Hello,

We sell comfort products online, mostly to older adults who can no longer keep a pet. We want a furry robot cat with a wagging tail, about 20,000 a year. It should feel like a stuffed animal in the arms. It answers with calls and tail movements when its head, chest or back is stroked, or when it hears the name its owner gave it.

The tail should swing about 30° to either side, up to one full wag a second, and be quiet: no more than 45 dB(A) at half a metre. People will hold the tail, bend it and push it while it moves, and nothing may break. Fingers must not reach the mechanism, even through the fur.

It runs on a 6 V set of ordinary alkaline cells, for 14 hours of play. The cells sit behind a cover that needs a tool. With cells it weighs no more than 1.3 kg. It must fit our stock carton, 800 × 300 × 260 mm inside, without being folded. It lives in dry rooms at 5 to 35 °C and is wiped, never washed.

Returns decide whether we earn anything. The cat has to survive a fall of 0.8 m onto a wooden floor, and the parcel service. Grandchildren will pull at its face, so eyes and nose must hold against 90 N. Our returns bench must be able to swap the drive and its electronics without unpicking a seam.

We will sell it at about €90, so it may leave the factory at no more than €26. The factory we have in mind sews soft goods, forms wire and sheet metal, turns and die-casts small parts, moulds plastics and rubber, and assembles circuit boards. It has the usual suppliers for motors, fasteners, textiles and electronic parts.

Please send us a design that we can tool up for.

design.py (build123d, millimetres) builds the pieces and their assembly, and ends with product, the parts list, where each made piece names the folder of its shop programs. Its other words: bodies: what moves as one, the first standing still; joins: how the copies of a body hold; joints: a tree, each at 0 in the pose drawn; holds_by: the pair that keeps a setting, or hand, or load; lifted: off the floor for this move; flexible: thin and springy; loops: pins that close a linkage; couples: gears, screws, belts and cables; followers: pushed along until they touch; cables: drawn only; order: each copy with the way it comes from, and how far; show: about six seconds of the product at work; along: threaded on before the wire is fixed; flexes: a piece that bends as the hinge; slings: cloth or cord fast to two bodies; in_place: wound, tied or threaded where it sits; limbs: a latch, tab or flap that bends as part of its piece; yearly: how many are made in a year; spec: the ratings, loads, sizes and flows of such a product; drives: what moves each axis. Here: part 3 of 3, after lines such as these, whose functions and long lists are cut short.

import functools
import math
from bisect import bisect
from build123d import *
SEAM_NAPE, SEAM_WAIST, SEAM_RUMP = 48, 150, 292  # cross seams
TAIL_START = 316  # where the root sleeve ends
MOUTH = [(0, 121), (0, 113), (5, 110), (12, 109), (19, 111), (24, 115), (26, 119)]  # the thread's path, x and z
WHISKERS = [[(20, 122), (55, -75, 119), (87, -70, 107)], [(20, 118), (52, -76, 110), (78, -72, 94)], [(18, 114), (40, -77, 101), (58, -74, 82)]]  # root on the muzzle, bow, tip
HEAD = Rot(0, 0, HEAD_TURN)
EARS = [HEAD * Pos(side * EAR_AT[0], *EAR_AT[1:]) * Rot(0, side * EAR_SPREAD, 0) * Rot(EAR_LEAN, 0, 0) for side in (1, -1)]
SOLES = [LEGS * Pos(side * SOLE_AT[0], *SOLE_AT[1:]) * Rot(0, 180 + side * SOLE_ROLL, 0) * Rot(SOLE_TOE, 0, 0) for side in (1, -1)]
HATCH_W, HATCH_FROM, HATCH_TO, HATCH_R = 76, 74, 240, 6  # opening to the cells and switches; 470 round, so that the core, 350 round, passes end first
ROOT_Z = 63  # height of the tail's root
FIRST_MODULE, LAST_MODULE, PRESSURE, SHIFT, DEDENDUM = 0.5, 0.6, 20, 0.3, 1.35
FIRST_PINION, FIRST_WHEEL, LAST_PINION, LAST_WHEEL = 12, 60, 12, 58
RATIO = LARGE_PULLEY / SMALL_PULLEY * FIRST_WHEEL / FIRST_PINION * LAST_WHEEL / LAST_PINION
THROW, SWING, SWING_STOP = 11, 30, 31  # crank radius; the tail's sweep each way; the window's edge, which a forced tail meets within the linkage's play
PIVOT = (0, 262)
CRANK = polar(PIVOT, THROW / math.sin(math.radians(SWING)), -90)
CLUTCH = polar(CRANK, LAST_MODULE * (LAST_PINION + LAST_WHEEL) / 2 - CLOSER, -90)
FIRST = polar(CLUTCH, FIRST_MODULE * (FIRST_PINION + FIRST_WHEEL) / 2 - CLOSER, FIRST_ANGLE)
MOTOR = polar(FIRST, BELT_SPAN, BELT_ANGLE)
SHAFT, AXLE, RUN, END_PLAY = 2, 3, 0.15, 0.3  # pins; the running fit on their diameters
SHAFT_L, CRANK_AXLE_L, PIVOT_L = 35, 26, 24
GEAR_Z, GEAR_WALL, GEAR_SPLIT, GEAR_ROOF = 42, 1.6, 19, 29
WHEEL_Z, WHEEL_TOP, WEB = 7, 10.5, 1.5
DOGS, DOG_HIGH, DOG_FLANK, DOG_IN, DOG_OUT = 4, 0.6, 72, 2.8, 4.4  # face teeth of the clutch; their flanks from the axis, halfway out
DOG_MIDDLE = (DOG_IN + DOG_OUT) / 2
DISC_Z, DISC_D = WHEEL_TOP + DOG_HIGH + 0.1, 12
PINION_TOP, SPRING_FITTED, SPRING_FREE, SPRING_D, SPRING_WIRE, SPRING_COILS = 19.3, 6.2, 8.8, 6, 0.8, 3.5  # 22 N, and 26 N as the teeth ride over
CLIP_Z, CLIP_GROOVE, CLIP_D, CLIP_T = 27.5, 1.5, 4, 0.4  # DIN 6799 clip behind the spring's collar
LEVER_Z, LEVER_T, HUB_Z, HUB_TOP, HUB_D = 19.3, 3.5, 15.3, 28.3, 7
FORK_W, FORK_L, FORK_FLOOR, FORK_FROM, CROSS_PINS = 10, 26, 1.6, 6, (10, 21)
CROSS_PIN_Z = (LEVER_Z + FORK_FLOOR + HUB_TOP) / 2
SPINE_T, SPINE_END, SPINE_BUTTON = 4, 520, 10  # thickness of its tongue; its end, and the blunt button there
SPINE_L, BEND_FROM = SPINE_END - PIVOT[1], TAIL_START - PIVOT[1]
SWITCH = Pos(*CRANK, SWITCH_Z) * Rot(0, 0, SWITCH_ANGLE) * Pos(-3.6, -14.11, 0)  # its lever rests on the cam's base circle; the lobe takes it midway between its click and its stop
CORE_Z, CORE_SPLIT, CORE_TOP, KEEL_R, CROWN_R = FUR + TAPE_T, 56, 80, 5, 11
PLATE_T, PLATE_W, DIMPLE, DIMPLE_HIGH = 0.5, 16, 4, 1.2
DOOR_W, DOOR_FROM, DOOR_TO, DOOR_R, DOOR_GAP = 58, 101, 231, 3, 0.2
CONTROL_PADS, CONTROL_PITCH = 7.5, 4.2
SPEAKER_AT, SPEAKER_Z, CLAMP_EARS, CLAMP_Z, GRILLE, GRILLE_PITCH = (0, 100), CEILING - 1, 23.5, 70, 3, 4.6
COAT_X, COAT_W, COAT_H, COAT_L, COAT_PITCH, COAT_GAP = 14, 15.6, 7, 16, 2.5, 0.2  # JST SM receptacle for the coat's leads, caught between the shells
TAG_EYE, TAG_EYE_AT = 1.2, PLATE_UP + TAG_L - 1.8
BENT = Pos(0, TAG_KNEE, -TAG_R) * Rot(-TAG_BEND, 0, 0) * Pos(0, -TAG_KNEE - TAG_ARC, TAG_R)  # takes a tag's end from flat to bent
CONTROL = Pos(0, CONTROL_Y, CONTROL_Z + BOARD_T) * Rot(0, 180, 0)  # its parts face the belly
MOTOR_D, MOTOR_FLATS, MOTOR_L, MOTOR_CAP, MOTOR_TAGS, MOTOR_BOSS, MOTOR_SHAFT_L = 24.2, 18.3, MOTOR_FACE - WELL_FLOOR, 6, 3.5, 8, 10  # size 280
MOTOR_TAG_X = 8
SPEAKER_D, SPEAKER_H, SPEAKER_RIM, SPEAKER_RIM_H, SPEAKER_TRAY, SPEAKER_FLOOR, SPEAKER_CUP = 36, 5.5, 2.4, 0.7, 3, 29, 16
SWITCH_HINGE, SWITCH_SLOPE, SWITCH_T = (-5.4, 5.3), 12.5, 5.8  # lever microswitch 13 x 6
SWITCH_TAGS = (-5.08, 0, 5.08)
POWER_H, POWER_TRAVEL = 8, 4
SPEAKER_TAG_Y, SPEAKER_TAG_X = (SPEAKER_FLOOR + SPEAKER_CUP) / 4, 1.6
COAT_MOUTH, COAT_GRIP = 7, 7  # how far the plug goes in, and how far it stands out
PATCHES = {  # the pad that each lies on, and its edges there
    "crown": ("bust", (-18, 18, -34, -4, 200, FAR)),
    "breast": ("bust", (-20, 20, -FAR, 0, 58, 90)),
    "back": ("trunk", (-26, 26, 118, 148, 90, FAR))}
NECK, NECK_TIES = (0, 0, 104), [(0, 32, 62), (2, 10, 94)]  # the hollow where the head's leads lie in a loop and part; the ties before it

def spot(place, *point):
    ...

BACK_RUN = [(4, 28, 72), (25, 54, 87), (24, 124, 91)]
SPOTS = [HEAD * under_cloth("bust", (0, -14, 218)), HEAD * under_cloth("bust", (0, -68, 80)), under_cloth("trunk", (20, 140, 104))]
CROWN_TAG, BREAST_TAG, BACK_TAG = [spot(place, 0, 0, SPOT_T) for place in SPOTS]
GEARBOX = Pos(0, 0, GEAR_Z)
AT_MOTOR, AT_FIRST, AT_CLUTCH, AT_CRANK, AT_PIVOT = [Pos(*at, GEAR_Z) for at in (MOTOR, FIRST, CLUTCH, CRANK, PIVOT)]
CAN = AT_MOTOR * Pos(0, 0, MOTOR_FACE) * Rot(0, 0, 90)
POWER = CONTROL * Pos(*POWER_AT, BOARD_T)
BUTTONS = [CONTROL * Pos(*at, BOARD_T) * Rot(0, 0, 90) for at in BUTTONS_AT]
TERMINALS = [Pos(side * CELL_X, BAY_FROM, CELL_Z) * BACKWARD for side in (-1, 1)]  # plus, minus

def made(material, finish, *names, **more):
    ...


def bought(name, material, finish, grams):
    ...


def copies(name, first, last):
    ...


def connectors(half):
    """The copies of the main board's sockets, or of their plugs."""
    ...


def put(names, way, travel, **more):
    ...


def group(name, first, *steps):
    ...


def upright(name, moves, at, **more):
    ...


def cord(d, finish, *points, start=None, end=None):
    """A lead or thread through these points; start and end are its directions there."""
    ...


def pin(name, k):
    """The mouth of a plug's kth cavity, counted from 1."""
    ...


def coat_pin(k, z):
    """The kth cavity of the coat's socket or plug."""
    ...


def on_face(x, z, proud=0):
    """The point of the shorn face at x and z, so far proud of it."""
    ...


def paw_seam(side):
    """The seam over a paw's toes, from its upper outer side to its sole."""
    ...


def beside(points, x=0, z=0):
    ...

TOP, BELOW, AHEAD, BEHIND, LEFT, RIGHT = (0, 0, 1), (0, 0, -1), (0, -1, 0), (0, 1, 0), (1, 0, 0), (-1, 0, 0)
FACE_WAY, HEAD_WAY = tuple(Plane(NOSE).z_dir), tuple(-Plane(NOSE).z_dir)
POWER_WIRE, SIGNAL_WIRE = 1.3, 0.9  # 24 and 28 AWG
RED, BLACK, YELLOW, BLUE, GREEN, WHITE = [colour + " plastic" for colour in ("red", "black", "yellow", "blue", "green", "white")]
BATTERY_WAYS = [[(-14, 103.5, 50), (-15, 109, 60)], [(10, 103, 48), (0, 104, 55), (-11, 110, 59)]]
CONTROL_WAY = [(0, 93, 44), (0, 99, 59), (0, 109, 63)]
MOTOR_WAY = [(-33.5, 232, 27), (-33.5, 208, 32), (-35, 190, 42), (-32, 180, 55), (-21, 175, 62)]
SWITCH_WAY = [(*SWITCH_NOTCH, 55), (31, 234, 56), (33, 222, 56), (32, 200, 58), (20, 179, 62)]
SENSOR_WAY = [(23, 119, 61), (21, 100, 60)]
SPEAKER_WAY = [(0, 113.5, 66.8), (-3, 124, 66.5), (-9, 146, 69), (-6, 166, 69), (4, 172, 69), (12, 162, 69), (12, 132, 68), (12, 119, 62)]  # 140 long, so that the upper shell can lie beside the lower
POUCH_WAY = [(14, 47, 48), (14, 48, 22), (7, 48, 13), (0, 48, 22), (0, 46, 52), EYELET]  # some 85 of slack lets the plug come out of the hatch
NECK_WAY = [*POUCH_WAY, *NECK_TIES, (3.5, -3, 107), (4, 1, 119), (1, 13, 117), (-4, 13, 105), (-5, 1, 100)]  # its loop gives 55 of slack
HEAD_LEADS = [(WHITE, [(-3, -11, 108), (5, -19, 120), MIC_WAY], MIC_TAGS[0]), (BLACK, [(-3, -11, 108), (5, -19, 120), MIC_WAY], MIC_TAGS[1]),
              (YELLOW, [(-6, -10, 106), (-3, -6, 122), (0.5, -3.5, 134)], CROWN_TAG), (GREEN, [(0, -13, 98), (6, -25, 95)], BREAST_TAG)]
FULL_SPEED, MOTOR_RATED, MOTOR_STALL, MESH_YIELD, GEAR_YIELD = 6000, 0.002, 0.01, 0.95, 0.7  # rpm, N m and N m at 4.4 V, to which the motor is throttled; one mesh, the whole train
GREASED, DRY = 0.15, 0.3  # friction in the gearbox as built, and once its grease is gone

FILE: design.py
SPRING_RIDING = 81500 * SPRING_WIRE ** 4 / (8 * (SPRING_D - SPRING_WIRE) ** 3 * SPRING_COILS) * (SPRING_FREE - SPRING_FITTED + WHEEL_TOP + 2 * DOG_HIGH - DISC_Z)  # N
CRANK_ENDS = 90 - SWING  # the crank's angle at each end of the sweep
TAIL_DRAG, TAIL_INERTIA = 70, 0.0016  # N mm that fur and sleeve ask of the lever; kg m2 of fur, wadding and spine about the pivot
LAG, FLICK = 25, 16  # how far the soft end lags at most, and at a slow wag


def clutch_slip(friction):
    """N m at the crank as the clutch jumps: 0.26 greased and 0.54 dry, where the stalled motor gives 0.69."""
    lift = math.tan(math.radians(DOG_FLANK) - math.atan(friction)) / DOG_MIDDLE  # N for each N mm
    drag = 2 * friction / math.cos(math.radians(PRESSURE)) / (LAST_MODULE * LAST_PINION / 2)  # what the pinion's teeth and bore hold back of that
    return SPRING_RIDING / (lift - drag) / 1000 * LAST_WHEEL / LAST_PINION * MESH_YIELD


def crank_load(angle):
    """N mm that drag and inertia ask of the crank at full speed, so far from the middle of the fast stroke."""
    k, t, omega = math.sin(math.radians(SWING)), math.radians(angle), FULL_SPEED / RATIO * math.pi / 30
    span = 1 - 2 * k * math.cos(t) + k * k
    gearing, speeding = k * (math.cos(t) - k) / span, -k * (1 - k * k) * math.sin(t) / span ** 2 * omega ** 2
    return TAIL_DRAG * abs(gearing) + 1000 * TAIL_INERTIA * speeding * gearing


# One wag a second asks 123 N mm at most, and about 160 for an instant as the spine rings; the motor bears 138 for good.
WAG_LOAD = round(max(crank_load(angle) for angle in range(360)))
assert WAG_LOAD < 1000 * MOTOR_RATED * RATIO * GEAR_YIELD and 1.5 * WAG_LOAD < 1000 * clutch_slip(GREASED) and clutch_slip(DRY) < MOTOR_STALL * RATIO * GEAR_YIELD

cables = [
    *(cord(POWER_WIRE, colour, spot(place * BENT, 0, TAG_EYE_AT, PLATE_T), *way, pin("battery", k), start=(0, -0.2, 1), end=BELOW)
      for k, colour, place, way in zip((1, 2), (RED, BLACK), TERMINALS, BATTERY_WAYS)),
    *(cord(POWER_WIRE, colour, spot(CONTROL, (3 - k) * CONTROL_PITCH, CONTROL_PADS, 0), *beside(CONTROL_WAY, x=pin("control", k)[0]), pin("control", k), start=TOP, end=BELOW)
      for k, colour in enumerate((RED, YELLOW, BLACK, BLUE, GREEN), 1)),
    *(cord(SIGNAL_WIRE, colour, (side * SPEAKER_TAG_X, SPEAKER_AT[1] + SPEAKER_TAG_Y, SPEAKER_Z - SPEAKER_TRAY - 1.3), *beside(SPEAKER_WAY, z=side * 0.6), pin("speaker", k),
           start=BELOW, end=BELOW) for k, side, colour in ((1, -1, RED), (2, 1, BLACK))),
    *(cord(POWER_WIRE, colour, spot(CAN, side * MOTOR_TAG_X, 1.2, 0.7 - MOTOR_L - MOTOR_TAGS), (-32, MOTOR[1] + side * 6, 7.2), (-38.5, MOTOR[1] + side * 2, 14),
           *beside(MOTOR_WAY, z=side * 0.9), pin("motor", k), start=RIGHT, end=BELOW) for k, side, colour in ((1, -1, RED), (2, 1, BLACK))),
    *(cord(SIGNAL_WIRE, colour, spot(GEARBOX * SWITCH, SWITCH_TAGS[k - 1], -4.6, SWITCH_T / 2 + 0.6), *beside(SWITCH_WAY, z=2 * k - 3), pin("centre", k), end=BELOW)
      for k, colour in ((1, WHITE), (2, BLACK))),
    *(cord(SIGNAL_WIRE, colour, pin("sensors", k), *beside(SENSOR_WAY, x=2 * k - 6), coat_pin(k, -COAT_L / 2), start=TOP, end=AHEAD) for k, colour in enumerate((WHITE, BLACK, YELLOW, GREEN, BLUE), 1)),
    *(cord(SIGNAL_WIRE, colour, coat_pin(k, COAT_L / 2 + COAT_GRIP), *beside([*NECK_WAY, *way], x=k - 2.5), end, start=AHEAD) for k, (colour, way, end) in enumerate(HEAD_LEADS, 1)),
    cord(SIGNAL_WIRE, BLUE, coat_pin(5, COAT_L / 2 + COAT_GRIP), *beside([*POUCH_WAY, NECK_TIES[0]], z=1.2), *BACK_RUN, BACK_TAG, start=AHEAD),
    *(cord(0.8, "#d9b4a4 fabric", *(on_face(side * x, z, 0.2) for x, z in MOUTH)) for side in (1, -1)),  # the mouth's thread
    *(cord(0.3, "white plastic", on_face(side * root[0], root[1]), *(spot(HEAD, side * x, y, z) for x, y, z in hair)) for root, *hair in WHISKERS for side in (1, -1)),  # nylon whiskers, knotted inside
    *(cord(0.6, "white fabric", *paw_seam(side)) for side in (1, -1)),
]

product = {
    "name": "Tail-wagging companion cat",
    "yearly": 20000,
    "pieces": {
        **made("ABS", "#e6e2d6 plastic", "Lower shell", "Upper shell", "Battery door", "Speaker clamp"),
        **made("PA6", "#8d9299 plastic", "Gearbox tray", "Gearbox lid"),
        **made("PA6", "#efe6c4 plastic", "Motor pulley", "Clutch wheel", "Spring collar", "Crank wheel", "Tail spine"),
        **made("acetal (POM)", "white plastic", "Pulley pinion", "Clutch pinion", "Tail lever"),
        **made("spring steel", "steel", "Clutch spring"),
        **made("spring steel", "nickel", "Contact spring"),
        **made("steel DC01", "nickel", "Battery terminal", "Battery bridge", set=True),
        **made("bolt steel 23MnB4", "steel", "Gear shaft", "Crank axle"),
        **made("FR4", "green plastic", "Main board", "Control board"),
        **made("fabric", "white fabric", "Tail fur"),
        **made("fabric", "white fabric", "Front fur", "Left flank fur", "Right flank fur", "Left haunch fur", "Right haunch fur", "Belly fur", "Belly flap", "Tail root sleeve", "Ear fur", "Ear tuft"),
        **made("fabric", "#d8d8d0 fabric", "Core liner"),
        **made("fabric", "#9a9588 fabric", "Crown electrode", "Breast electrode", "Back electrode"),
        **made("PVC", "#e2aab8 plastic", "Ear liner"),
        **made("felt", "#5a4036 fabric", "Eye surround"),
        **made("ABS", "#dc6868 plastic", "Nose"),
        **made("PVC", "#cf7c84 plastic", "Paw pads"),
        **made("PS", "#2389a8 plastic", "Eye iris"),
        **made("ABS", "#111418 plastic", "Eye stud"),
        **made("ABS", "#e6e2d6 plastic", "Face backing"),
        **made("rubber", "black rubber", "Microphone boot"),
        "Body filling": bought("polyester fibre stuffing, blown in at 25 g a litre", "polyester fibre", "white", 147),
        "Tail filling": bought("needled polyester wadding, rolled, 25 g a litre", "polyester felt", "white", 13),
        "Solder spot": bought("copper tape dot, 4 across, with conductive adhesive", "copper", "copper", 0.02),
        "Cable tie": {**bought("nylon cable tie 2.5 wide, cut short", "PA6", "white plastic", 0.15), "flexible": True},
        "Hook tape": bought("self-adhesive nylon hook tape, 16 wide", "nylon fabric", "white fabric", 0.3),
        "Loop tape": bought("sew-on nylon loop tape, 8 wide", "nylon fabric", "white fabric", 0.1),
        "Hinge tape": bought("polyester twill tape, 16 wide", "polyester fabric", "white fabric", 0.2),
        "Screw keeper": {**bought("nylon retaining washer for M3, 6 x 0.8", "PA6", "white plastic", 0.02), "flexible": True},
        "Lock washer": {**bought("toothed push-on clip, the lock washer for a 5 mm safety eye", "PA6", "white plastic", 0.1), "flexible": True},
        "Microphone": bought("electret microphone 6027, -42 dB", "aluminium", "aluminium", 0.2),
        "Motor": bought("small brushed DC motor 280, wound for 7500 rpm at 4.4 V, shaft end knurled", "steel", "zinc steel", 41.5),
        "Motor shaft": bought("small brushed DC motor 280, wound for 7500 rpm at 4.4 V, shaft end knurled", "steel", "steel", 0.3),
        "Motor capacitor": bought("ceramic disc capacitor 100 nF 50 V", "ceramic", "#c8782c plastic", 0.15),
        "Belt": {**bought("round drive belt 1.5 mm, endless, 118 long", "polyurethane rubber", "green", 0.26), "flexible": True},
        "Grommet": {**bought("rubber grommet for a 5 mm hole, 5 x 3, 1.5 mm panel", "rubber", "black rubber", 0.19), "flexible": True},
        "Cell": bought("alkaline C cell LR14, 1.5 V", "steel", "#30343a paint", 67),
        "Speaker": bought("thin mylar loudspeaker, 36 across, 16 ohm, 0.5 W", "steel", "zinc steel", 9),
        "Centre switch": bought("lever microswitch 12.8 x 5.8, 3 A", "PBT", "black plastic", 0.5),
        "Centre switch lever": bought("lever microswitch 12.8 x 5.8, 3 A", "stainless steel", "stainless steel", 0.1),
        "Power switch": bought("slide switch SPDT, 12.7 x 6.9, 4 mm travel, lever 4", "steel", "nickel", 1.6),
        "Power switch slider": bought("slide switch SPDT, 12.7 x 6.9, 4 mm travel, lever 4", "PA6", "black plastic", 0.1),
        "Push switch": bought("tactile switch 6 x 6 x 11, through-hole, 1.6 N", "PA6", "black plastic", 0.25),
        "Push switch button": bought("tactile switch 6 x 6 x 11, through-hole, 1.6 N", "PA6", "black plastic", 0.1),
        "Two way socket": bought("JST PH board socket B2B-PH-K, 2 A", "PA6", "white plastic", 0.15),
        "Three way socket": bought("JST PH board socket B3B-PH-K, 2 A", "PA6", "white plastic", 0.2),
        "Four way socket": bought("JST PH board socket B4B-PH-K, 2 A", "PA6", "white plastic", 0.3),
        "Five way socket": bought("JST PH board socket B5B-PH-K, 2 A", "PA6", "white plastic", 0.35),
        "Six way socket": bought("JST PH board socket B6B-PH-K, 2 A", "PA6", "white plastic", 0.4),
        "Battery socket": bought("JST XH board socket B2B-XH-A, 3 A", "PA6", "white plastic", 0.25),
        "Two way plug": bought("JST PH crimp plug PHR-2, 2 A", "PA6", "white plastic", 0.15),
        "Three way plug": bought("JST PH crimp plug PHR-3, 2 A", "PA6", "white plastic", 0.2),
        "Four way plug": bought("JST PH crimp plug PHR-4, 2 A", "PA6", "white plastic", 0.25),
        "Five way plug": bought("JST PH crimp plug PHR-5, 2 A", "PA6", "white plastic", 0.35),
        "Six way plug": bought("JST PH crimp plug PHR-6, 2 A", "PA6", "white plastic", 0.4),
        "Battery plug": bought("JST XH crimp plug XHP-2, 3 A", "PA6", "white plastic", 0.25),
        "Coat socket": bought("JST SM panel receptacle SMR-05V, 3 A", "PA6", "black plastic", 0.9),
        "Coat plug": bought("JST SM latching plug SMP-05V, 3 A", "PA6", "black plastic", 0.8),

        "Clutch clip": {"bought": f"DIN6799 {CLIP_GROOVE}"},
        "Tail pivot": {"bought": f"ISO2338 {AXLE}x{PIVOT_L}"},
        "Cross pin": bought(f"grooved pin ISO 8740 {SHAFT} x {FORK_W}, ridges 2.15 across", "steel", "zinc steel", 0.25),
        "Short screw": {"bought": "TAPPING 2.6x8"},
        "Long screw": {"bought": "TAPPING 2.6x10"},
        "Door screw": {"bought": "ISO7045 M3x8"},
        "Door insert": {"bought": "INSERT M3x4"},
    },
    "bodies": {
        "frame": ["Lower shell-1"],
        "rotor": ["Motor shaft-1", "Motor pulley-1"],
        "first shaft": ["Gear shaft-1", "Pulley pinion-1"],
        "clutch shaft": ["Gear shaft-2", "Clutch wheel-1", "Clutch pinion-1", "Clutch spring-1", "Spring collar-1", "Clutch clip-1"],
        "crank": ["Crank wheel-1", "Crank axle-1"],
        "tail": ["Tail lever-1", *copies("Cross pin", 1, 2), "Tail spine-1", "Tail filling-1", "Tail fur-1", "Tail root sleeve-1"],
        "flap": ["Belly flap-1", *copies("Loop tape", 6, 10)],
        "switch lever": ["Centre switch lever-1"],
        "power slider": ["Power switch slider-1"],
        "name button": ["Push switch button-1"],
        "mode button": ["Push switch button-2"],
    },
    "joins": [
        ["Door insert-1", "Lower shell-1", "press"],  # knurled, and sunk in hot
        ["Screw keeper-1", "Door screw-1", "press"],
        ["Contact spring-1", "Battery bridge-1", "solder"],
        ["Contact spring-2", "Battery terminal-2", "solder"],
        *([socket, "Main board-1", "solder"] for socket in connectors("socket")),
        *([plug, socket, "press"] for plug, socket in zip(connectors("plug"), connectors("socket"))),
        ["Coat plug-1", "Coat socket-1", "press"],  # all plugs hold by a latch or a detent, and are drawn as close fits
        *([switch, "Control board-1", "solder"] for switch in ("Power switch-1", *copies("Push switch", 1, 2))),
        ["Speaker-1", "Upper shell-1", "glue"],  # a bead of soft glue seals the rim; the clamp carries it
        ["Motor capacitor-1", "Motor-1", "solder"],
        ["Motor pulley-1", "Motor shaft-1", "press"],
        ["Pulley pinion-1", "Gear shaft-1", "press"],
        ["Clutch wheel-1", "Gear shaft-2", "press"],
        ["Crank wheel-1", "Crank axle-1", "press"],
        ["Centre switch-1", "Gearbox tray-1", "glue"],
        *([cross_pin, "Tail lever-1", "press"] for cross_pin in copies("Cross pin", 1, 2)),
        ["Tail filling-1", "Tail spine-1", "press"],  # the wadding's tube only grips the spine, and pulls off it with the coat
        # Every gore is cut flat with its allowance, which turns inward; at the floor it reaches under the cat to meet the belly's margin. They are drawn edge to edge
        *([a + " fur-1", b + " fur-1", "sew"] for a, b in (
            ("Front", "Left flank"), ("Front", "Right flank"), ("Left flank", "Right flank"), ("Left flank", "Left haunch"), ("Right flank", "Right haunch"), ("Left haunch", "Right haunch"),
            *(("Belly", panel) for panel in ("Front", "Left flank", "Right flank", "Left haunch", "Right haunch")))),
        *(["Tail root sleeve-1", panel, "sew"] for panel in ("Left haunch fur-1", "Right haunch fur-1", "Tail fur-1")),
        *(["Core liner-1", panel, "sew"] for panel in ("Belly fur-1", "Left haunch fur-1", "Right haunch fur-1")),
        *(["Hinge tape-1", panel, "sew"] for panel in ("Belly fur-1", "Belly flap-1")),
        # Each hook tape on the core takes two loop tapes: the belly's on its outer half and the flap's on its inner. Nothing else ties the coat to the core.
        *([hooks, "Lower shell-1", "glue"] for hooks in copies("Hook tape", 1, 5)),
        *([loops, "Belly fur-1", "sew"] for loops in copies("Loop tape", 1, 5)),
        *([loops, "Belly flap-1", "sew"] for loops in copies("Loop tape", 6, 10)),
        *(join for k in (1, 2) for join in (
            [f"Ear fur-{k}", "Front fur-1", "sew"], [f"Ear liner-{k}", f"Ear fur-{k}", "sew"],
            [f"Ear tuft-{k}", "Front fur-1", "sew"], [f"Paw pads-{k}", "Front fur-1", "sew"], [f"Lock washer-{k}", f"Eye stud-{k}", "snap"],
            [f"Eye surround-{k}", "Front fur-1", "glue"])),
        ["Lock washer-3", "Nose-1", "snap"],
        ["Nose-1", "Front fur-1", "glue"],  # a drop keeps it upright
        ["Microphone boot-1", "Face backing-1", "press"],
        ["Microphone-1", "Microphone boot-1", "press"],
        *([f"Solder spot-{k}", f"{name.title()} electrode-1", "glue"] for k, name in enumerate(PATCHES, 1)),
        ["Crown electrode-1", "Front fur-1", "sew"],
        ["Breast electrode-1", "Front fur-1", "sew"],
        ["Back electrode-1", "Left flank fur-1", "sew"],
        ["Back electrode-1", "Right flank fur-1", "sew"],
    ],
    "joints": [
        upright("tail", "tail", PIVOT, range=[-SWING, SWING]),
        upright("crank", "crank", CRANK),
        upright("clutch shaft", "clutch shaft", CLUTCH),
        upright("first shaft", "first shaft", FIRST),
        upright("motor", "rotor", MOTOR),
        {**upright("switch lever", "switch lever", spot(SWITCH, *SWITCH_HINGE, 0)[:2], range=[0, 10.5]), "axis": [0, 0, -1]},
        {"name": "power", "type": "slide", "on": "frame", "moves": "power slider", "at": spot(POWER, 0, 0, POWER_H), "axis": RIGHT, "range": [0, POWER_TRAVEL],
         "holds_by": ["Power switch slider-1", "Power switch-1"]},
        *({"name": name, "type": "slide", "on": "frame", "moves": name, "at": spot(place, 0, 0, 3.5), "axis": TOP, "range": [0, 0.25], "holds_by": [f"Push switch button-{k}", f"Push switch-{k}"]}
          for k, name, place in zip((1, 2), ("name button", "mode button"), BUTTONS)),
        {"name": "flap", "type": "hinge", "on": "frame", "moves": "flap", "at": [0, HATCH_FROM, 0], "axis": RIGHT, "range": [0, 120], "flexes": "Hinge tape-1", "lifted": True,
         "holds_by": ["Loop tape-10", "Hook tape-5"]},
    ],
    "limbs": [{"name": "tail bend", "of": "Tail spine-1", "box": [[-SPINE_T, BEND_FROM, 0], [SPINE_T, SPINE_L + 1, 2 * GEAR_ROOF]], "at": [0, TAIL_START, GEAR_Z + CROSS_PIN_Z],
               "axis": TOP, "range": [-LAG, LAG], "with": ["Tail filling-1", "Tail fur-1", "Tail root sleeve-1"]}],
    "loops": [{"between": ["tail", "crank"], "type": "slot", "at": spot(AT_CRANK, 0, THROW, LEVER_Z + LEVER_T / 2), "axis": TOP, "along": BEHIND}],
    "couples": [
        {"follows": "clutch shaft", "drive": "crank", "ratio": -LAST_WHEEL / LAST_PINION, "between": ["Clutch pinion-1", "Crank wheel-1"]},
        {"follows": "first shaft", "drive": "clutch shaft", "ratio": -FIRST_WHEEL / FIRST_PINION, "between": ["Pulley pinion-1", "Clutch wheel-1"]},
        {"follows": "motor", "drive": "first shaft", "between": ["Motor pulley-1", "Pulley pinion-1"], "belt": "Belt-1"},
    ],
    "followers": [{"joint": "switch lever", "between": ["Centre switch lever-1", "Crank wheel-1"], "toward": -1}],
    "slings": [["Tail root sleeve-1", "frame", "tail bend"]],
    "drives": [{"joint": "crank", "by": ["Motor-1", "Motor shaft-1"], "rated": round(MOTOR_RATED * RATIO * GEAR_YIELD, 3),
                "peak": round(clutch_slip(GREASED), 2), "speed": round(FULL_SPEED * 6 / RATIO)}],
    # Rails: 6 V from four C cells, through a reverse-polarity MOSFET, a 0.75 A resettable fuse and the power switch (control lead); 3.3 V, 250 mA, from an MCP1703A.
    # Motor, throttled to 4.4 V at 20 kHz, 0.41 A running, 0.8 A as the clutch slips and 2 A at its start: a bridge of four 4 A MOSFETs; motor pair along the right wall. No brake and no fan.
    # Centre switch, in place of an encoder: a controller input; its pair along the left wall. Speaker, 16 ohm, 0.5 W: TDA8541T on 6 V, which loses 0.5 W at most and stands by between calls; speaker pair.
    # Microphone: on a filtered 2.8 V, through an MCP6001 into the controller's converter. Crown, breast and back electrodes: AT42QT1070. All on the sensor lead, through the coat's plug.
    # The microphone's white and black wires are the core and the screen of one screened lead, and are drawn side by side
    # Name and mode buttons: controller inputs; control lead. The power switch is the stop: it cuts every rail. No lead crosses the tail joint.
    # The coat's leads are stitched to the cloth beside their solder spots; the stitches are left off
    "cables": cables,
    "order": [
        group("motor", ["Motor-1", "Motor shaft-1"], put("Motor pulley-1", TOP, 12)),
        group("first shaft", "Pulley pinion-1", put("Gear shaft-1", TOP, 16)),
        group("clutch", "Clutch wheel-1", put("Gear shaft-2", TOP, 16), put("Clutch pinion-1", TOP, 30), put("Clutch spring-1", TOP, 20), put("Spring collar-1", TOP, 14),
              put("Clutch clip-1", RIGHT, 8)),
        group("crank", "Crank wheel-1", put("Crank axle-1", BELOW, 12)),
        group("lever", "Tail lever-1", put("Tail spine-1", TOP, 16), put(copies("Cross pin", 1, 2), LEFT, 14)),
        # Teeth, bores, the clutch's ramps and the lever's slot get silicone grease before the lid goes on; the belt stays dry.
        group("gearbox", "Gearbox tray-1", put("Tail pivot-1", TOP, 25), put(["Centre switch-1", "Centre switch lever-1"], TOP, 16), put("@motor", TOP, 60),
              put("Motor capacitor-1", BELOW, 10), put("@first shaft", TOP, 26), put("Belt-1", TOP, 34), put("@clutch", TOP, 40), put("@crank", TOP, 40), put("@lever", TOP, 24),
              put("Gearbox lid-1", TOP, 40), put(copies("Short screw", 1, 4), TOP, 24), put(copies("Grommet", 1, 4), BELOW, 8)),
        group("main board", "Main board-1", put(connectors("socket"), TOP, 10)),
        group("control board", "Control board-1", put(["Power switch-1", "Power switch slider-1"], BELOW, 10),
              *(put([f"Push switch-{k}", f"Push switch button-{k}"], BELOW, 16) for k in (1, 2))),
        group("minus terminal", "Battery terminal-2", put("Contact spring-2", BEHIND, 10)),
        group("bridge", "Battery bridge-1", put("Contact spring-1", AHEAD, 10)),
        group("upper shell", "Upper shell-1", put("Speaker-1", BELOW, 40), put("Speaker clamp-1", BELOW, 40), put(copies("Short screw", 11, 12), BELOW, 40)),
        group("door", "Battery door-1", put("Screw keeper-1", TOP, 10)),
        {"put": ["Lower shell-1"]},
        put("Door insert-1", BELOW, 12),
        put("Battery terminal-1", BELOW, 40), put("@minus terminal", BELOW, 40), put("@bridge", BELOW, 36),
        put("@control board", TOP, 66), put(copies("Short screw", 9, 10), TOP, 60),
        put("@main board", TOP, 30), put(copies("Short screw", 5, 8), TOP, 34),
        put("@gearbox", TOP, 66),
        put(connectors("plug"), TOP, 36),  # the upper shell lies alongside, on the speaker's lead
        put("Coat socket-1", TOP, 16),
        put("@upper shell", TOP, 40), put(copies("Long screw", 1, 6), BELOW, 76),
        put(copies("Hook tape", 1, 5), BELOW, 10),
        *(group(f"ear {k}", f"Ear fur-{k}", put(f"Ear liner-{k}", -Plane(place).y_dir, 20)) for k, place in enumerate(EARS, 1)),
        group("backing", "Face backing-1", put("Microphone boot-1", HEAD_WAY, 10), put("Microphone-1", HEAD_WAY, 10)),
        *(group(name, f"{name.title()} electrode-1", put(f"Solder spot-{k}", Plane(place).z_dir, 16)) for k, name, place in zip((1, 2, 3), PATCHES, SPOTS)),
        group("front", "Front fur-1", put("@crown", BELOW, 230), put("@breast", HEAD_WAY, 20, path=[[20 * v for v in HEAD_WAY], [0, 0, -100]]),
              *(put(f"Paw pads-{k}", Plane(place).z_dir, 12) for k, place in enumerate(SOLES, 1)),
              *(put(name, Plane(place).z_dir, 40) for k, place in enumerate(EARS, 1) for name in (f"Ear tuft-{k}", f"@ear {k}")),
              put("@backing", HEAD_WAY, 40, path=[[40 * v for v in HEAD_WAY], [0, 0, -170]]),
              *(put(copies(name, 1, 2), FACE_WAY, 30) for name in ("Eye surround", "Eye iris", "Eye stud")), put("Nose-1", FACE_WAY, 20),
              put(copies("Lock washer", 1, 3), HEAD_WAY, 40, path=[[40 * v for v in HEAD_WAY], [0, 0, -170]])),
        group("belly", "Belly fur-1", put("Belly flap-1", BELOW, 10), put("Hinge tape-1", TOP, 10), put(copies("Loop tape", 1, 10), TOP, 10), put("Core liner-1", TOP, 20)),
        group("flanks", "Left flank fur-1", put("Right flank fur-1", RIGHT, 20), put("@back", BELOW, 130)),
        group("tail", "Tail fur-1", put("Tail filling-1", AHEAD, 250), put("Tail root sleeve-1", AHEAD, 20)),
        # The coat is machine-sewn empty and inside out, and turned through 100 of the seam between the flanks.
        group("coat", "Left haunch fur-1", put("Right haunch fur-1", RIGHT, 20), put("@tail", BEHIND, 20), put("@flanks", TOP, 140), put("@front", TOP, 230), put("@belly", BELOW, 100),
              {"put": copies("Cable tie", 1, 2), "in_place": "tied"}),
        # The core goes through the hatch spine first, is plugged in, and its front is tucked into the liner; it comes out again the same way.
        put("@coat", BEHIND, 220, turn={"at": [0, SEAM_RUMP, ROOT_Z], "axis": [1, 0, 0], "angle": -25}, path=[[0, 220, 0], [0, 0, 100]]),
        put("Coat plug-1", AHEAD, 12),
        {"put": ["Body filling-1"], "in_place": "poured"},  # loose fibre, blown in between fur and liner through that gap, which is then sewn shut; the solid is the room that it fills
        *(put(cell, BELOW, 40) for cell in copies("Cell", 1, 4)),
        put("@door", BELOW, 30, turn={"at": [0, DOOR_FROM, CORE_Z], "axis": [1, 0, 0], "angle": -30}, path=[[0, 7, -4], [0, 0, -20]]),
        put("Door screw-1", BELOW, 16),  # it is driven through its keeper, which grips it from then on
    ],
    "show": [{"move": {"crank": crank, "tail bend": flick}, "seconds": seconds} for crank, flick, seconds in (
        (CRANK_ENDS, -FLICK, 0.5), (360 - CRANK_ENDS, FLICK, 1.2), (360 + CRANK_ENDS, -FLICK, 0.8), (720 - CRANK_ENDS, FLICK, 1),
        (720 + CRANK_ENDS, -FLICK, 0.7), (1080 - CRANK_ENDS, FLICK, 1.2), (1080, 0, 0.6))],
    "spec": {"grams": 900 + 4 * 67, "size": [None, 700, None], "volts": 6, "run_hours": 14,
             "work": [{"drive": "crank", "by": "motor", "out": "tail", "travel": 2 * SWING, "newtons": WAG_LOAD, "rated": round(1000 * MOTOR_RATED * RATIO * GEAR_YIELD)}]},  # on the fast stroke the lever turns as fast as the crank
}
